**Kick-off memo: miniature linear guide carriage, size 15**

Builders of small printers, placement machines and laboratory instruments buy our 15 mm steel rail and need a ball-bearing carriage to carry their tables on it. We plan 200,000 a year.

**Fixed by the rail.** It is 15 mm wide and 10 mm high, with 0.7 mm edge chamfers. Each side has one gothic groove for 3 mm balls that touch at 45 degrees. The ball line is 3 mm below the rail's top and 0.4 mm outside its side. A slot 1.2 mm high runs along each groove's bottom, its floor 2 mm in from the side.

**Fixed by the table.**
- The mounting face is 16 ±0.04 mm above the rail's foot.
- The carriage is 32 mm wide, and its reference side is 8.5 ±0.04 mm from the rail's side, against a shoulder 5 mm high.
- Four M3 threads, 4 mm deep, lie 25 mm apart across and 20 mm along.
- Grease comes through an M3 port in the end, 3 mm below the mounting face.

**Targets**
- Static load: 5 kN straight down, up or sideways; 40 N m in roll, 15 N m in pitch and yaw.
- Life: 25,000 km at a mean load of 500 N.
- Stroke: up to 800 mm, at 2 m/s.
- Push to slide it, greased and sealed: under 3 N.
- Length: at most 52 mm, grease fitting included.
- At least 3.5 mm clear of the machine bed.
- Mass: at most 70 g, without packing.
- 0 to 60 °C, in dusty rooms and damp laboratory air, without rust.

Carriages are sold apart from rails. One must arrive ready to slide on without tools, and must not lose balls when it is taken off.

Aim for a works cost under 15 dollars. Processes and suppliers are open.

**Design reasoning**

**What the rail leaves open**

The rail settles the ball size, the contact angle and the number of loaded rows: one a side. With the mounting face as zero, the ball line lies 9 mm down and 7.9 mm from the centre. What I can choose is how many balls carry, how they get back, and what holds them.

The stroke decides the second point. A caged row travels half the stroke, so 800 mm would need 400 mm of cage travel, and I have 52 mm of length. The balls must circulate.

Next is the number of balls. Under 5 kN toward the rail, seven loaded balls a row see 5,000 / 14 = 357 N each, or 357 / cos 45° = 505 N at each contact. A side load falls on one row, but on both diagonals of each ball: 5,000 / 7 / (2 cos 45°) = 505 N again. I estimate that these grooves allow 565 N, which rates the carriage at 565 × cos 45° × 14 = 5.59 kN. That estimate is still to be tested. A shorter block with five balls a row would put 707 N on each contact, so it loses.

Seven balls need about 21 mm of full raceway. I also ease the last 3 mm at each end by up to 0.025 mm, so that a ball takes its load gradually. That makes the steel 26.7 mm long.

**Getting the balls back inside 32 mm**

The balls return through a drilled hole in each leg. A separate plastic return tube would add two pieces and a slot to cut, and the cost aim speaks against both. The turn radius places the hole. At 2.6 mm its centre is 13.1 mm out, and the 3.3 mm hole leaves 1.8 mm of steel toward the raceway's apex relief and 1.25 mm outside. A 2 mm radius would leave 0.6 mm inside, and a 3 mm radius 0.45 mm outside.

The path is 2 × 26.7 + 2π × 2.6 = 69.7 mm long. Twenty-two balls a row leave just under 3 mm free, because balls in the turns touch across chords. So the row can move, but there is no room for another ball.

The block must be hard for the contacts and must not rust, so it is 440C stainless; plain bearing steel would rust in damp air. Its roof over the channel is 5.2 mm thick. If one leg takes the whole 5 kN sideways, the roof sees 5,000 × 6 / (26.7 × 5.2² / 6) = 250 MPa in bending, far below the yield of hardened 440C, about 1,900 MPa.

At 200,000 a year I start from cold-drawn profile, because the section is the same from end to end and little steel is wasted. Blanks are sawn and faced, drilled and tapped soft, hardened, then ground on the raceways, the pads and the reference side. Only grinding after hardening will hold ±0.04 mm. A 0.4 mm relief between the pads keeps the ground area small.

**Turning the balls in plastic**

Each end needs a half-circle passage. At 2 m/s the balls drift at 1 m/s, and a 0.11 g ball presses on the turn with 0.00011 × 1² / 0.0026 = 0.04 N. Steel ends would add about 14 g, taking a carriage of about 62 g past 70 g, and would cost far more. The ends are moulded acetal.

A closed passage cannot be drawn from a mould in one piece, because its inner wall traps the core. So I split it. The end cap is the outer wall, and a return guide nested in it is the inner wall. Both then draw straight along the rail. The guide also has two pins that locate the end on the steel, and a grease groove in its flat back that runs from the port to both return holes.

Lifting a ball out of the rail's groove needs care. A scoop starting 2 mm from the steel would meet the ball with an edge, at about 40 degrees. I add a nose 0.9 mm high that runs in the rail's slot, under the ball. The ball then meets the curved wall itself, at arccos(2.6 / 2.75) = 19 degrees.

**Keeping balls in and dust out**

Off the rail, the steel cannot hold the balls. Even with the legs brought to 0.1 mm from the rail's side, the mouth of the groove would be 3.03 mm wide. A wire in front of each row does it. Between the slot's floor and the balls there is 0.9 mm, so spring wire 0.6 mm thick leaves 0.15 mm on each side. Round wire would be too soft: I estimate that 0.7 to 3 N bows it far enough to let a ball out. So I take flat wire 0.9 mm high, which leaves 0.15 mm above and below it in the slot. Its section has 0.9 × 0.6³ / 12 = 0.0162 mm⁴ against π × 0.6⁴ / 64 = 0.0064 mm⁴, which makes it 2.5 times as stiff away from the balls, and it is stiffer still up and down. The openings beside it are 2.1 mm, too small for a 3 mm ball. Its ends hook into the caps and lie under the seals, so it needs no fastener.

For the seals I weigh a plain rubber plate against a lip. A solid edge pressed 0.1 mm into the rail would drag hard, and the limit is 3 N. So a groove 0.7 mm deep behind the edge leaves a lip, 0.25 mm thick at its tip, that can bend. The rubber is nitrile, for the grease, and is cured onto a 0.3 mm stainless plate. Screw heads and nipple bear on that plate and not on rubber.

The carriage travels on a moulded acetal shipping rail with the steel rail's section. The user butts it against the steel rail and slides the carriage across.

**Bought parts and assembly**

I buy 44 stainless balls, four M2.5 × 10 pan head screws with locking patch, an M3 grease nipple and an M3 set screw that plugs the other port. Sorted ball sizes set the fit, so the raceways need no matching by grinding.

Balls are laid in grease in the turns of a cap, and the return guide is seated over them. That end goes on the block, the straight rows are filled, and the second end closes them. The wires are sprung in from the channel. Seals and screws follow, then nipple and plug, and last the shipping rail.

**Check against the brief**

- **Rail and table:** the nominal sizes are met. The two ±0.04 mm limits are to be tested on a master rail. The ends are 31.4 mm wide and start 0.5 mm below the mounting face, so they clear table and shoulder.
- **Grease port:** met, M3 and 3 mm down, open to both rows.
- **Static load, 5 kN:** 5.59 kN estimated down, up and sideways, to be tested. A load that slants at 45 degrees falls on one line of contacts, which I estimate at only 565 × 7 = 3.96 kN.
- **Roll, 40 N m:** 5.59 kN × 7.9 mm = 44 N m, to be tested with it.
- **Pitch and yaw, 15 N m:** with 399 N on the outermost ball, 9 mm from the middle, and the load falling evenly to zero there, 2 × 399 × 252 / 9 = 22 N m. To be tested.
- **Life:** with an estimated dynamic rating of 4.6 kN, 50 km × (4,600 / 500)³ = 38,900 km. To be tested.
- **Stroke:** 800 mm is met, as the balls circulate; the carriage has no stops, so the machine must supply them.
- **Speed, temperature, dust and rust:** to be tested.
- **Push:** I expect 0.5 N greased to 2 N dry, to be tested.
- **Length:** met, 46.7 mm of the 52 mm allowed, from the nipple's tip to the far seal's pips.
- **Bed clearance:** met, 4.0 mm under the legs where 3.5 mm is asked.
- **Mass:** met, about 62 g against 70 g, of which the block is 6,400 mm³ × 0.0077 = 49 g. With the shipping rail it is 70 g.
- **Ready to slide on, balls kept:** missed, and to be tested. The openings beside the flat wire are narrower than a ball, and by its stiffness it takes 2.5 times the force on a round one, 1.8 to 7.5 N, to let one out. But a slanted entry can still bend a wire and spill balls. Before release, the shipping rail must get a guide that lines it up with the steel rail, in height as well as sideways, and the model doesn't have one. Its form has to be worked out: seals and wires need all the room round the rail down to the legs, so only the 4 mm under them is free, and there the buyer's bed decides what fits. Tests must then show that wire and guide keep the balls in.
- **Cost:** not costed. Drawn profile, drilled returns, moulded ends and sorted balls serve it, but before release the prices of all pieces and the assembly must be added up against the 15 dollars.

Some weak spots stay open. There is no seal under the legs, and where chips fly the machine needs a cover. If the dust test shows that room dust gets in too, the legs need sealing strips, at most 4.0 − 3.5 = 0.5 mm thick. The M3 port has only 1.0 mm of acetal above it, so the nipple takes a light torque, which has to be found by test and given to the user. Worn seals come off with two screws, and at one end the nipple, but worn raceways mean a new carriage.

design.py (build123d, millimetres) builds the pieces and their assembly, and ends with product, the parts list, where each made piece names the folder of its shop programs. Its other words: bodies: what moves as one, the first standing still; joins: how the copies of a body hold; joints: a tree, each at 0 in the pose drawn; holds_by: the pair that keeps a setting, or hand, or load; flexible: thin and springy; order: each copy with the way it comes from, and how far; show: about six seconds of the product at work; comes_out: pulls right out; part_of: the larger machine; yearly: how many are made in a year; spec: the ratings, loads, sizes and flows of such a product.

FILE: design.py
from math import cos, radians, sin, sqrt

from build123d import *


# Block: mini block 15, with its mounting face on z = 0 and the rail along x
BLOCK_L, BLOCK_W, BLOCK_H = 26.7, 32, 12
BLOCK_CHAMFER, END_CHAMFER, LEG_CHAMFER = 0.8, 0.2, 0.3
CHANNEL_W, ROOF_Z, ROOF_R = 16.2, 5.6, 1.5  # the corners leave the grease duct a wall
RELIEF_W, RELIEF_DEPTH = 16, 0.4
MARK_Z, MARK_R = 7, 0.4  # groove along the reference side
MOUNT_ALONG, MOUNT_ACROSS = 20, 25
MOUNT_D, MOUNT_PITCH, MOUNT_DEPTH, MOUNT_SINK = 3, 0.5, 4, 3.5
TAP_LEAD, RUN_OUT = 1.25, 0.75  # tapped beyond each full thread

# Rail: section of mini rail 15, its foot 16 from the mounting face
RAIL_L, RAIL_W, RAIL_H, RAIL_FOOT_Z, RAIL_CHAMFER = 73.5, 15, 10, 16, 0.7
SLOT_W, SLOT_DEPTH = 1.2, 2  # clears the retaining wire
POCKET_L, POCKET_W, POCKET_R, POCKET_DEPTH = 69, 10.3, 3.5, 5
WELL_L, WELL_W, WELL_R, WELL_DEPTH = 68, 6.4, 3, 7.7
RAIL_PLAY = 0.05  # between shipping rail and ball; the lips still grip its grooves
RAIL_X = 0.5

# Ball circuits: two rows of 22, seven or eight of each under load, which rates 4.6 kN dynamic
BALL_D, BALL_Y, BALL_Z = 3, 7.9, 9  # the ball line lies 3 under the rail's top
ARCH_R, CONTACT_ANGLE, APEX_R = 1.6, 45, 0.35  # gothic arch with a relief at its apex
CROWN, CROWN_L = 0.025, 3  # each end of a raceway is eased, so that a ball takes its load by degrees
TURN_R, PASSAGE_D, LEAD_IN_D = 2.6, 3.3, 3.6
TURN_Y, RETURN_Y = BALL_Y + TURN_R, BALL_Y + 2 * TURN_R
BALLS_IN_LINE, TURN_STEP = 8, 74  # and three in each turn, so many degrees apart

# End cap and return guide, with x = 0 on the block's end
CAP_T, CAP_W, CAP_Z0, CAP_Z1 = 5.8, 31.4, 0.5, 11.9
CAP_TOP_CHAMFER, CAP_LEG_CHAMFER = 1.4, 0.7
DRAFT, CORE_DRAFT, FLOOR_R = 0.5, 1, 0.4
SCOOP_X, SCOOP_R = 2, 1.35
NOSE_X, NOSE_W = 1.3, 0.9  # the scoop's nose runs in the rail's wire slot and gets under the ball
CORES = [(4.8, 3.1, 3.2, 2.6), (13, 4.2, 2.8, 4)]  # pockets behind the seal: y, z, width, height
CORE_R, CORE_DEPTH = 0.8, 2.2
GUIDE_T, TAB_Z0, TAB_Z1 = 2.2, 2.2, 6.6
BRIDGE_W, BRIDGE_Z0, ARM_Z1, NEST_GAP = 26.6, 1.4, 11.05, 0.05
PIN_D, PIN_L, PIN_Y, PIN_Z = 1.5, 1, 14, 4.6
PIN_PLAY, PIN_HOLE_DEPTH = 0.1, 1.2
FEED_D, DUCT_Y, DUCT_R, DUCT_W, DUCT_DEPTH = 1.5, 11.8, 2.1, 0.7, 0.8  # grease ways
PAD_W, PAD_H = 5, 0.6  # the cap is thicker round the grease port

# End seal, with x = 0 on the cap
SEAL_T, SEAT_D = 1.5, 4.8
PLATE_T, PLATE_INSET = 0.3, 0.8  # steel plate in the seal's back, on which screws and nipple bear
LUG_W, LUG_H = 5, 0.4  # it widens round the grease port
PLATE_GAP_W, PLATE_GAP_Z, PLATE_GAP_R = 17.8, 5, 3  # its opening round the rail
LIP_T, LIP_ROOT = 0.25, 0.8  # the lip's back stands so far off the rail, at its tip and at its root
LIP_RELIEF = 0.3  # its heel is clear of the rail
LIP_GROOVE_SIDE, LIP_GROOVE_TOP, LIP_GROOVE_DEPTH = 1.5, 1.2, 0.7  # the groove behind it reaches so far from the rail
LIP_PRESS, LIP_LEAD = 0.1, 0.1  # a steel rail bends the lip so far, with 0.9 N a seal; its lead-in
TONGUE_PLAY = 0.05  # in the rail's wire slot
PIP_D, PIP_H, PIP_Y, PIP_Z = 1.3, 0.6, 13.5, 3.3

# Retaining wire
WIRE_T, WIRE_H, WIRE_BEND_R = 0.6, 0.9, 1.2  # flat wire, on edge in the rail's slot; a round one is too soft
WIRE_Y = (BALL_Y - BALL_D / 2 + RAIL_W / 2 - SLOT_DEPTH) / 2  # midway between the balls and the slot's floor
HOOK_Y, HOOK_L, HOOK_HOLE, HOOK_PLAY = 14.3, 2.1, 1, 0.05
WIRE_SEAT = 0.95  # takes the wire's leg, which the seal plate holds on its floor
WIRE_END_X = CAP_T - WIRE_T / 2

# Cap screws JIS B 1111 M2.5 x 10, grease port M3
SCREW_Y, SCREW_Z, HEAD_D, HEAD_H = 9, 3.5, 4.5, 1.7
SCREW_D, SCREW_PITCH, SCREW_L, SCREW_HOLE, SCREW_DEPTH = 2.5, 0.45, 10, 2.7, 4.3
PORT_D, PORT_PITCH, PORT_Z, PORT_HOLE = 3, 0.5, 3, 3.2
NIPPLE_AF, NIPPLE_H = 4, 6
COLLAR_D, COLLAR_H, COLLAR_SEAT = 3.8, 1.3, 3.9  # the nipple bears on the seal plate with this collar
NIPPLE_THREAD, PLUG_L = 4, 5

SEAL_X, RAIL_Z = BLOCK_L / 2 + CAP_T, RAIL_FOOT_Z - RAIL_H / 2
UP, SUNK = (Align.CENTER, Align.MIN), (Align.CENTER, Align.CENTER, Align.MAX)


def pair(y, z):
    return [(-y, z), (y, z)]


def raceways(way, play=0):
    """Gothic arches, of the block (way 1) or the rail (-1): two arcs that touch the ball under the contact angle."""
    off, angle = ARCH_R - BALL_D / 2, radians(CONTACT_ANGLE)
    with BuildSketch() as arches:
        with Locations((BALL_Y - way * off * cos(angle), BALL_Z)):
            Circle(BALL_D)
            for up in (-1, 1):
                with Locations((0, up * off * sin(angle))):
                    Circle(ARCH_R + play, mode=Mode.INTERSECT)
        mirror(about=Plane.YZ)
    return arches.sketch


def block_outline():
    with BuildSketch() as outline:
        Rectangle(BLOCK_W, BLOCK_H, align=UP)
        chamfer(outline.vertices(), BLOCK_CHAMFER)
    return outline.sketch


def block_section(stock=0):
    """The block's saddle section; stock is what grinding takes off the raceways."""
    with BuildSketch() as section:
        add(block_outline())
        with Locations((0, ROOF_Z)):
            RectangleRounded(CHANNEL_W, BLOCK_H, ROOF_R, align=UP, mode=Mode.SUBTRACT)
        chamfer(section.vertices().group_by(Axis.Y)[-1].sort_by(Axis.X)[1:3], LEG_CHAMFER)
        Trapezoid(RELIEF_W, RELIEF_DEPTH, 45, align=UP, mode=Mode.SUBTRACT)
        with Locations((BLOCK_W / 2, MARK_Z)):
            Circle(MARK_R, mode=Mode.SUBTRACT)
        add(raceways(1, -stock), mode=Mode.SUBTRACT)
        with Locations(pair(BALL_Y + BALL_D / 2 - 0.1, BALL_Z)):
            Circle(APEX_R, mode=Mode.SUBTRACT)
    return section.sketch


def rail_section(more=0, play=0):
    """Mini rail 15 without its wire slots; made more all round, or with play in its grooves."""
    with BuildSketch() as section:
        with Locations((0, RAIL_Z)):
            Rectangle(RAIL_W + 2 * more, RAIL_H + 2 * more)
        chamfer(section.vertices(), RAIL_CHAMFER + more * (2 - sqrt(2)))
        add(raceways(-1, play - more), mode=Mode.SUBTRACT)
    return section.sketch


def wire_slots(play=0):
    with BuildSketch() as slots:
        with Locations(pair(RAIL_W / 2, BALL_Z)):
            RectangleRounded(2 * (SLOT_DEPTH - play), SLOT_W - 2 * play, 0.3)
    return slots.sketch


def round_the_rail(*stations):
    """A body that follows the rail's section; each station is an x, and how far it stands off the rail there."""
    with BuildPart() as body:
        for x, more in stations:
            with BuildSketch(Plane.YZ.offset(x)):
                add(rail_section(more))
        loft(ruled=True)
    return body.part


def end_outline(channel=True):
    """Outline of cap and seal."""
    with BuildSketch() as outline:
        with Locations((0, CAP_Z0)):
            Rectangle(CAP_W, CAP_Z1 - CAP_Z0, align=UP)
        chamfer(outline.vertices().group_by(Axis.Y)[0], CAP_TOP_CHAMFER)
        chamfer(outline.vertices().group_by(Axis.Y)[-1], CAP_LEG_CHAMFER)
        if channel:
            with Locations((0, ROOF_Z)):
                RectangleRounded(CHANNEL_W, BLOCK_H, ROOF_R, align=UP, mode=Mode.SUBTRACT)
    return outline.sketch


def cored_pocket(length, width, radius, depth):
    """A drafted pocket with a rounded floor edge, going down from z = 0."""
    with BuildPart() as pocket:
        with BuildSketch():
            RectangleRounded(length, width, radius)
        extrude(amount=-depth)
        draft(pocket.faces().filter_by(Plane.XY, reverse=True), Plane.XY, -CORE_DRAFT)
        fillet(pocket.edges().group_by(Axis.Z)[0], FLOOR_R)
    return pocket.part


def turns():
    """The room of the balls where they turn."""
    with BuildPart() as rings:
        with Locations([(0, y, z) for y, z in pair(TURN_Y, BALL_Z)]):
            Torus(TURN_R, PASSAGE_D / 2, rotation=(0, 0, 180))
    return rings.part


def guide_blank(gap=0):
    """Bridge, side tabs and half-round arms of the return guide; with a gap, their nest in the cap."""
    with BuildPart() as blank:
        with BuildSketch(Plane.XY.offset(TAB_Z1 - gap)):
            with Locations((0, -TURN_Y), (0, TURN_Y)):
                Circle(TURN_R + gap)
            split(bisect_by=Plane.YZ)
        extrude(amount=ARM_Z1 - TAB_Z1 + 2 * gap)
        with BuildSketch(Plane.YZ):
            for width, z0 in (BRIDGE_W, BRIDGE_Z0), (CAP_W, TAB_Z0):
                with Locations((0, z0 - gap)):
                    Rectangle(width + 2 * gap, TAB_Z1 - z0 + 2 * gap, align=UP)
        extrude(amount=GUIDE_T)
        with Locations((GUIDE_T, 0, PORT_Z)):
            Box(2 * PAD_H, PAD_W - 2 * gap, BLOCK_H, mode=Mode.SUBTRACT)
    return blank.part


def cap_hollow():
    """All that is open toward the block: the guide's nest, the turns and the room before the scoops."""
    with BuildPart() as hollow:
        with BuildSketch(Plane.XZ):
            with Locations((0, ROOF_Z)):
                Rectangle(SCOOP_X, ARM_Z1 + NEST_GAP - ROOF_Z, align=Align.MIN)
            with Locations((SCOOP_X, BALL_Z)):
                Trapezoid(NOSE_W, SCOOP_X - NOSE_X, 80, rotation=90, align=UP, mode=Mode.SUBTRACT)
        extrude(amount=TURN_Y, both=True)
        add(guide_blank(NEST_GAP))
        add(turns())
    return hollow.part


def grease_duct():
    """Groove in the guide's back, from the feed hole between the screws and the channel to both return holes."""
    with BuildPart() as duct:
        with BuildSketch(Plane.YZ):
            with BuildLine():
                y, z = SCREW_Y - DUCT_R, SCREW_Z + DUCT_R
                Polyline((0, PORT_Z), (y, PORT_Z), (y, SCREW_Z))
                RadiusArc((y, SCREW_Z), (SCREW_Y, z), DUCT_R)
                Polyline((SCREW_Y, z), (DUCT_Y, z), (DUCT_Y, BALL_Z - DUCT_W))
                offset(amount=DUCT_W / 2)
            make_face()
            mirror(about=Plane.YZ)
        extrude(amount=DUCT_DEPTH)
    return duct.part


def make_block():
    with BuildPart() as block:
        with BuildSketch(Plane.YZ):
            add(block_outline())
        extrude(amount=BLOCK_L / 2, both=True)
        chamfer(block.edges().filter_by(Axis.X, reverse=True), END_CHAMFER)
        with BuildSketch(Plane.YZ):
            add(block_section())
            with Locations(pair(RETURN_Y, BALL_Z)):
                Circle(PASSAGE_D / 2, mode=Mode.SUBTRACT)
        extrude(amount=BLOCK_L, both=True, mode=Mode.INTERSECT)
        with Locations(Rot(X=180)), GridLocations(MOUNT_ALONG, MOUNT_ACROSS, 2, 2):
            CounterSinkHole(MOUNT_D / 2, MOUNT_SINK / 2, MOUNT_DEPTH + TAP_LEAD, 90)
            Hole((MOUNT_D - MOUNT_PITCH) / 2, MOUNT_DEPTH + TAP_LEAD + RUN_OUT)
        with Locations([Rot(Z=a) * Plane.YZ.offset(BLOCK_L / 2).location for a in (0, 180)]):
            with Locations(pair(SCREW_Y, SCREW_Z)):
                CounterSinkHole(SCREW_D / 2, SCREW_HOLE / 2, SCREW_DEPTH + TAP_LEAD, 90)
                Hole((SCREW_D - SCREW_PITCH) / 2, SCREW_DEPTH + TAP_LEAD + RUN_OUT)
            with Locations(pair(PIN_Y, PIN_Z)):
                Hole(PIN_D / 2, PIN_HOLE_DEPTH)
            with Locations(pair(BALL_Y, BALL_Z) + pair(RETURN_Y, BALL_Z)):  # lead-ins for the balls
                Cone(0, LEAD_IN_D / 2, LEAD_IN_D / 2, align=SUNK, mode=Mode.SUBTRACT)
            with Locations(pair(BALL_Y, BALL_Z)):
                Cone(BALL_D / 2, BALL_D / 2 + CROWN, CROWN_L, align=SUNK, mode=Mode.SUBTRACT)
    return block.part


def make_end_cap():
    with BuildPart() as cap:
        with BuildSketch(Plane.YZ):
            add(end_outline())
            with Locations((0, BALL_Z)), PolarLocations(BALL_Y, 2):  # scoops, in the rail's grooves
                Circle(SCOOP_R)
        extrude(amount=CAP_T)
        with BuildSketch(Plane.YZ):  # their noses, on whose backs the wires lie
            with Locations(pair(BALL_Y, BALL_Z)):
                Rectangle(2 * (BALL_Y - WIRE_Y) - WIRE_T, NOSE_W)
        extrude(amount=WIRE_END_X - WIRE_BEND_R)
        draft(cap.faces().filter_by(Plane.YZ, reverse=True), Plane.YZ, DRAFT)
        add(cap_hollow(), mode=Mode.SUBTRACT)
        with Locations(Plane.YZ.offset(CAP_T)):
            with Locations(pair(SCREW_Y, SCREW_Z)):
                Hole(SCREW_HOLE / 2)
            with Locations((0, PORT_Z)):
                Hole(PORT_D / 2)
            with Locations(pair(HOOK_Y + (HOOK_HOLE - WIRE_T) / 2 - HOOK_PLAY, BALL_Z)):  # square, for the flat wire
                Box(HOOK_HOLE, HOOK_HOLE, HOOK_L + WIRE_T - HOOK_PLAY, align=SUNK, mode=Mode.SUBTRACT)
            for y, z, width, height in CORES:
                with Locations(pair(y, z)):
                    add(cored_pocket(width, height, CORE_R, CORE_DEPTH), mode=Mode.SUBTRACT)
        with BuildSketch(Plane.XY.offset(BALL_Z)):  # seat of the wire's leg
            span = HOOK_Y - WIRE_Y
            with Locations((WIRE_END_X, WIRE_Y)):
                Rectangle(2 * WIRE_BEND_R, span, align=UP)
            with Locations((0, WIRE_Y + span / 2)):
                RectangleRounded(2 * (CAP_T - WIRE_T), span - WIRE_T, WIRE_BEND_R - WIRE_T / 2, mode=Mode.SUBTRACT)
        seat = extrude(amount=WIRE_SEAT / 2, both=True, mode=Mode.SUBTRACT)
        mirror(seat, Plane.XZ, mode=Mode.SUBTRACT)
    return cap.part


def make_return_guide():
    with BuildPart() as guide:
        add(guide_blank())
        with BuildSketch(Plane.YZ):
            add(end_outline())
        extrude(amount=CAP_T, mode=Mode.INTERSECT)
        add(turns(), mode=Mode.SUBTRACT)
        add(grease_duct(), mode=Mode.SUBTRACT)
        with Locations(Plane.YZ.offset(GUIDE_T)):
            with Locations(pair(SCREW_Y, SCREW_Z)):
                Hole(SCREW_HOLE / 2)
            with Locations((0, PORT_Z)):
                Hole(FEED_D / 2)
        with BuildSketch(Plane.YZ):
            with Locations(pair(PIN_Y, PIN_Z)):
                Circle((PIN_D - PIN_PLAY) / 2)
        extrude(amount=-PIN_L)
        chamfer(guide.edges().group_by(Axis.X)[0], 0.2)
    return guide.part


def make_seal_plate():
    with BuildPart() as plate:
        with BuildSketch(Plane.YZ):
            add(end_outline(channel=False))
            offset(amount=-PLATE_INSET, kind=Kind.INTERSECTION)
            with Locations((0, CAP_Z0 + PLATE_INSET)):
                Trapezoid(LUG_W, LUG_H, 45, rotation=180, align=UP)
            with Locations((0, PLATE_GAP_Z)):
                RectangleRounded(PLATE_GAP_W, BLOCK_H, PLATE_GAP_R, align=UP, mode=Mode.SUBTRACT)
            with Locations(pair(SCREW_Y, SCREW_Z)):
                Circle(SCREW_HOLE / 2, mode=Mode.SUBTRACT)
            with Locations((0, PORT_Z)):
                Circle(PORT_HOLE / 2, mode=Mode.SUBTRACT)
        extrude(amount=PLATE_T)
    return plate.part


def make_end_seal():
    with BuildPart() as seal:
        with BuildSketch(Plane.YZ):
            add(end_outline(channel=False))
        extrude(amount=SEAL_T)
        outer = Plane.YZ.offset(SEAL_T)
        with BuildPart(mode=Mode.SUBTRACT):  # the groove leaves a thin lip that leans outward and bends
            with BuildSketch(outer), Locations((0, RAIL_Z)):
                Rectangle(RAIL_W + 2 * LIP_GROOVE_SIDE, RAIL_H + 2 * LIP_GROOVE_TOP)
            extrude(amount=-LIP_GROOVE_DEPTH)
            add(round_the_rail((SEAL_T - LIP_GROOVE_DEPTH, LIP_ROOT), (SEAL_T, LIP_T)), mode=Mode.SUBTRACT)
        with BuildPart(mode=Mode.SUBTRACT):  # only the lip's edge touches the rail; tongues stand clear in its slots
            add(round_the_rail((0, LIP_RELIEF), (SEAL_T - LIP_LEAD, -LIP_PRESS), (SEAL_T, LIP_LEAD - LIP_PRESS)))
            with BuildSketch(Plane.YZ):
                add(wire_slots(TONGUE_PLAY))
            extrude(amount=SEAL_T - LIP_LEAD, mode=Mode.SUBTRACT)
        add(make_seal_plate(), mode=Mode.SUBTRACT)
        with Locations(outer):
            with Locations(pair(SCREW_Y, SCREW_Z)):
                Hole(SEAT_D / 2)
            with Locations((0, PORT_Z)):
                Hole(COLLAR_SEAT / 2)
        with BuildSketch(outer):
            with Locations(pair(PIP_Y, PIP_Z)):
                Circle(PIP_D / 2)
        extrude(amount=PIP_H)
    return seal.part


def make_retaining_wire():
    end, span = BLOCK_L / 2 + WIRE_END_X, HOOK_Y - WIRE_Y
    with BuildPart() as wire:
        with BuildSketch():  # a long loop, open between its hooks
            with Locations((0, span / 2)):
                RectangleRounded(2 * end + WIRE_T, span + WIRE_T, WIRE_BEND_R + WIRE_T / 2)
                RectangleRounded(2 * end - WIRE_T, span - WIRE_T, WIRE_BEND_R - WIRE_T / 2, mode=Mode.SUBTRACT)
            with Locations((0, span)):
                Rectangle(2 * (end - HOOK_L), 2 * WIRE_T, mode=Mode.SUBTRACT)
        extrude(amount=WIRE_H / 2, both=True)
    return wire.part


def make_shipping_rail():
    with BuildPart() as rail:
        with BuildSketch(Plane.YZ):
            add(rail_section(play=RAIL_PLAY))
            add(wire_slots(), mode=Mode.SUBTRACT)
        extrude(amount=RAIL_L, both=True)
        foot = Plane.XY.offset(RAIL_FOOT_Z)
        with BuildSketch(foot):  # drafted ends
            Rectangle(RAIL_L, 2 * RAIL_W)
        extrude(amount=-RAIL_FOOT_Z, taper=DRAFT, mode=Mode.INTERSECT)
        with Locations(foot):
            add(cored_pocket(POCKET_L, POCKET_W, POCKET_R, POCKET_DEPTH), mode=Mode.SUBTRACT)
            add(cored_pocket(WELL_L, WELL_W, WELL_R, WELL_DEPTH), mode=Mode.SUBTRACT)
    return rail.part


def make_ball():
    with BuildPart() as ball:
        Sphere(BALL_D / 2)
    return ball.part


def make_cap_screw():
    with BuildPart() as screw:
        with BuildSketch():
            Circle(HEAD_D / 2)
        extrude(amount=HEAD_H)
        fillet(screw.edges().sort_by(Axis.Z)[-1], 0.9)
        with BuildSketch():
            Circle(SCREW_D / 2)
        extrude(amount=-SCREW_L)
        chamfer(screw.edges().sort_by(Axis.Z)[0], 0.3)
        for angle in (45, 135):  # cross recess
            with BuildSketch(Plane.XY.offset(HEAD_H)):
                Rectangle(2.7, 0.7, rotation=angle)
            extrude(amount=-1.2, taper=10, mode=Mode.SUBTRACT)
    return screw.part


def make_grease_nipple():
    with BuildPart() as nipple:
        with BuildSketch():
            Circle(NIPPLE_AF / 2 + 0.25)
        extrude(amount=NIPPLE_H)
        fillet(nipple.edges().sort_by(Axis.Z)[-1], 1.6)
        with BuildSketch(Plane.XY.offset(COLLAR_H)):
            RegularPolygon(NIPPLE_AF / 2, 6, major_radius=False)
        extrude(amount=NIPPLE_H, mode=Mode.INTERSECT)
        with BuildSketch():
            Circle(COLLAR_D / 2)
        extrude(amount=COLLAR_H)
        with BuildSketch():
            Circle(PORT_D / 2)
        extrude(amount=-NIPPLE_THREAD)
        chamfer(nipple.edges().sort_by(Axis.Z)[0], 0.3)
        Hole(0.5)
    return nipple.part


def make_port_plug():
    with BuildPart() as plug:  # shuts the far cap's port
        with BuildSketch():
            Circle(PORT_D / 2)
        extrude(amount=-PLUG_L)
        chamfer(plug.edges().sort_by(Axis.Z)[0], 0.35)
        with BuildSketch():
            RegularPolygon(0.75, 6, major_radius=False)
        extrude(amount=-2, mode=Mode.SUBTRACT)
    return plug.part


def ball_places():
    """Loaded rows, return rows, then the turns at +x and at -x."""
    turn = [(BLOCK_L / 2 + TURN_R * cos(radians(a)), TURN_Y + TURN_R * sin(radians(a))) for a in (0, -TURN_STEP, TURN_STEP)]
    pitch = 2 * turn[-1][0] / (BALLS_IN_LINE + 1)
    line = [(i - (BALLS_IN_LINE - 1) / 2) * pitch for i in range(BALLS_IN_LINE)]
    return ([(x, side * y, BALL_Z) for y in (BALL_Y, RETURN_Y) for side in (-1, 1) for x in line]
            + [(end * x, side * y, BALL_Z) for end in (1, -1) for side in (-1, 1) for x, y in turn])


if __name__ == "__main__":
    cap, guide, seal, wire = make_end_cap(), make_return_guide(), make_end_seal(), make_retaining_wire()
    plate, ball, screw = make_seal_plate(), make_ball(), make_cap_screw()
    both = [Rot(Z=0), Rot(Z=180)]
    outward = Plane.YZ.location
    assembly = Compound(children=[
        Location() * make_block(),  # Block-1
        *[turn * Pos(BLOCK_L / 2, 0, 0) * guide for turn in both],  # Return guide
        *[turn * Pos(BLOCK_L / 2, 0, 0) * cap for turn in both],  # End cap
        *[turn * Pos(SEAL_X, 0, 0) * plate for turn in both],  # Seal plate
        *[turn * Pos(SEAL_X, 0, 0) * seal for turn in both],  # End seal
        *[turn * Pos(0, WIRE_Y, BALL_Z) * wire for turn in both],  # Retaining wire
        *[Pos(place) * ball for place in ball_places()],  # Ball
        *[turn * Pos(SEAL_X + PLATE_T, y, z) * outward * screw for turn in both for y, z in pair(SCREW_Y, SCREW_Z)],  # Cap screw
        Pos(SEAL_X + PLATE_T, 0, PORT_Z) * outward * make_grease_nipple(),  # Grease nipple-1
        both[1] * Pos(BLOCK_L / 2 + GUIDE_T - PAD_H + PLUG_L, 0, PORT_Z) * outward * make_port_plug(),  # Port plug-1
        Pos(RAIL_X, 0, 0) * make_shipping_rail(),  # Shipping rail-1
    ])

BALLS = [f"Ball-{n + 1}" for n in range(len(ball_places()))]
IN_LINE, IN_TURNS = BALLS[:4 * BALLS_IN_LINE], BALLS[4 * BALLS_IN_LINE:]
OFF_RAIL = (RAIL_L + BLOCK_L) / 2  # here the rail's end leaves the block's raceways
STROKE = 15  # each way, with both seals on the rail


def put(copies, way, travel=15):
    return {"put": copies, "from": [way, 0, 0], "travel": travel}


product = {
    "name": "Miniature linear guide carriage, size 15",
    "yearly": 200000,
    "part_of": "linear guide",
    "pieces": {
        "Block": {"folder": "block", "material": "stainless steel 440C", "finish": "stainless steel"},
        "End cap": {"folder": "end_cap", "material": "acetal (POM)", "finish": "#14a84b plastic"},
        "Return guide": {"folder": "return_guide", "material": "acetal (POM)", "finish": "#14a84b plastic"},
        "Seal plate": {"folder": "seal_plate", "material": "stainless steel 304", "finish": "stainless steel"},
        "End seal": {"folder": "end_seal", "material": "rubber NBR", "finish": "#e0323c rubber"},
        "Retaining wire": {"folder": "retaining_wire", "material": "stainless spring steel 301",
                           "finish": "stainless steel", "flexible": True},
        "Shipping rail": {"folder": "shipping_rail", "material": "acetal (POM)", "finish": "black plastic"},
        "Ball": {"bought": f"BALL {BALL_D}", "material": "stainless steel 440C", "finish": "stainless steel"},
        "Cap screw": {"bought": "pan head screw JIS B 1111 M2.5x10, cross recess, A2, with locking patch",
                      "material": "stainless steel 304", "finish": "stainless steel", "grams": 0.45,
                      "threads": [{"male": True, "d": SCREW_D, "pitch": SCREW_PITCH, "from": [0, 0, 0], "to": [0, 0, -SCREW_L]}]},
        "Grease nipple": {"bought": "grease nipple M3, straight, hexagon 4, with ball check", "material": "brass",
                          "finish": "nickel", "grams": 0.7,
                          "threads": [{"male": True, "d": PORT_D, "pitch": PORT_PITCH, "from": [0, 0, 0], "to": [0, 0, -NIPPLE_THREAD]}]},
        "Port plug": {"bought": f"ISO4026 M{PORT_D}x{PLUG_L}", "finish": "stainless steel"},
    },
    "bodies": {"carriage": ["Block-1"], "rail": ["Shipping rail-1"]},
    "joins": [[f"Retaining wire-{w}", f"End cap-{c}", "snap"] for w in (1, 2) for c in (1, 2)]
             + [[f"End seal-{n}", f"Seal plate-{n}", "overmould"] for n in (1, 2)],
    "joints": [{"name": "travel", "type": "slide", "on": "carriage", "moves": "rail", "at": [0, 0, BALL_Z], "axis": [1, 0, 0],
                "range": [-OFF_RAIL - RAIL_X, OFF_RAIL - RAIL_X], "comes_out": True,
                "holds_by": ["End seal-1", "Shipping rail-1"]}],  # the lips of both seals grip the rail
    "order": [
        {"put": ["Block-1"]},
        # grease keeps the balls in place until caps and wires are on
        {"group": "first end", "steps": [{"put": ["End cap-1"]}, *[put([b], -1) for b in IN_TURNS[:6]], put(["Return guide-1"], -1)]},
        put(["@first end"], 1),
        *[put([b], -1, 35) for b in reversed(IN_LINE)],
        {"group": "second end", "steps": [{"put": ["End cap-2"]}, *[put([b], 1) for b in IN_TURNS[6:]], put(["Return guide-2"], 1)]},
        put(["@second end"], -1),
        {"put": ["Retaining wire-1"], "path": [[0, -8, 0], [0, 0, 15]]},
        {"put": ["Retaining wire-2"], "path": [[0, 8, 0], [0, 0, 15]]},
        # the rubber is cured onto its plate in the mould, not laid on it
        {"group": "first seal", "steps": [{"put": ["Seal plate-1"]}, put(["End seal-1"], 1)]},
        {"group": "second seal", "steps": [{"put": ["Seal plate-2"]}, put(["End seal-2"], -1)]},
        put(["@first seal"], 1), put(["Cap screw-1", "Cap screw-2"], 1),
        put(["@second seal"], -1), put(["Cap screw-3", "Cap screw-4"], -1),
        put(["Grease nipple-1"], 1), put(["Port plug-1"], -1),
        put(["Shipping rail-1"], -1, 65),
    ],
    "show": [{"move": {"travel": STROKE}, "seconds": 1}, {"move": {"travel": -STROKE}, "seconds": 2},
             {"move": {"travel": STROKE}, "seconds": 2}, {"move": {"travel": 0}, "seconds": 1}],
    "spec": {
        "size": [RAIL_L, BLOCK_W, RAIL_FOOT_Z],
        "grams": 70,
        "mates": [["Block-1", "mini block 15"]],
        "flows": [{"of": "grease", "in": [SEAL_X + PLATE_T + NIPPLE_H - 1, 0, PORT_Z], "out": [0, y, BALL_Z + 1], "bore": 0.6}
                  for y in (-RETURN_Y, RETURN_Y)],
        # the static rating comes through the balls from a steel rail, never from the shipping rail
        "loads": [{"on": "Block-1", "newtons": 5590, "way": [0, 0, -1]}],
    },
}
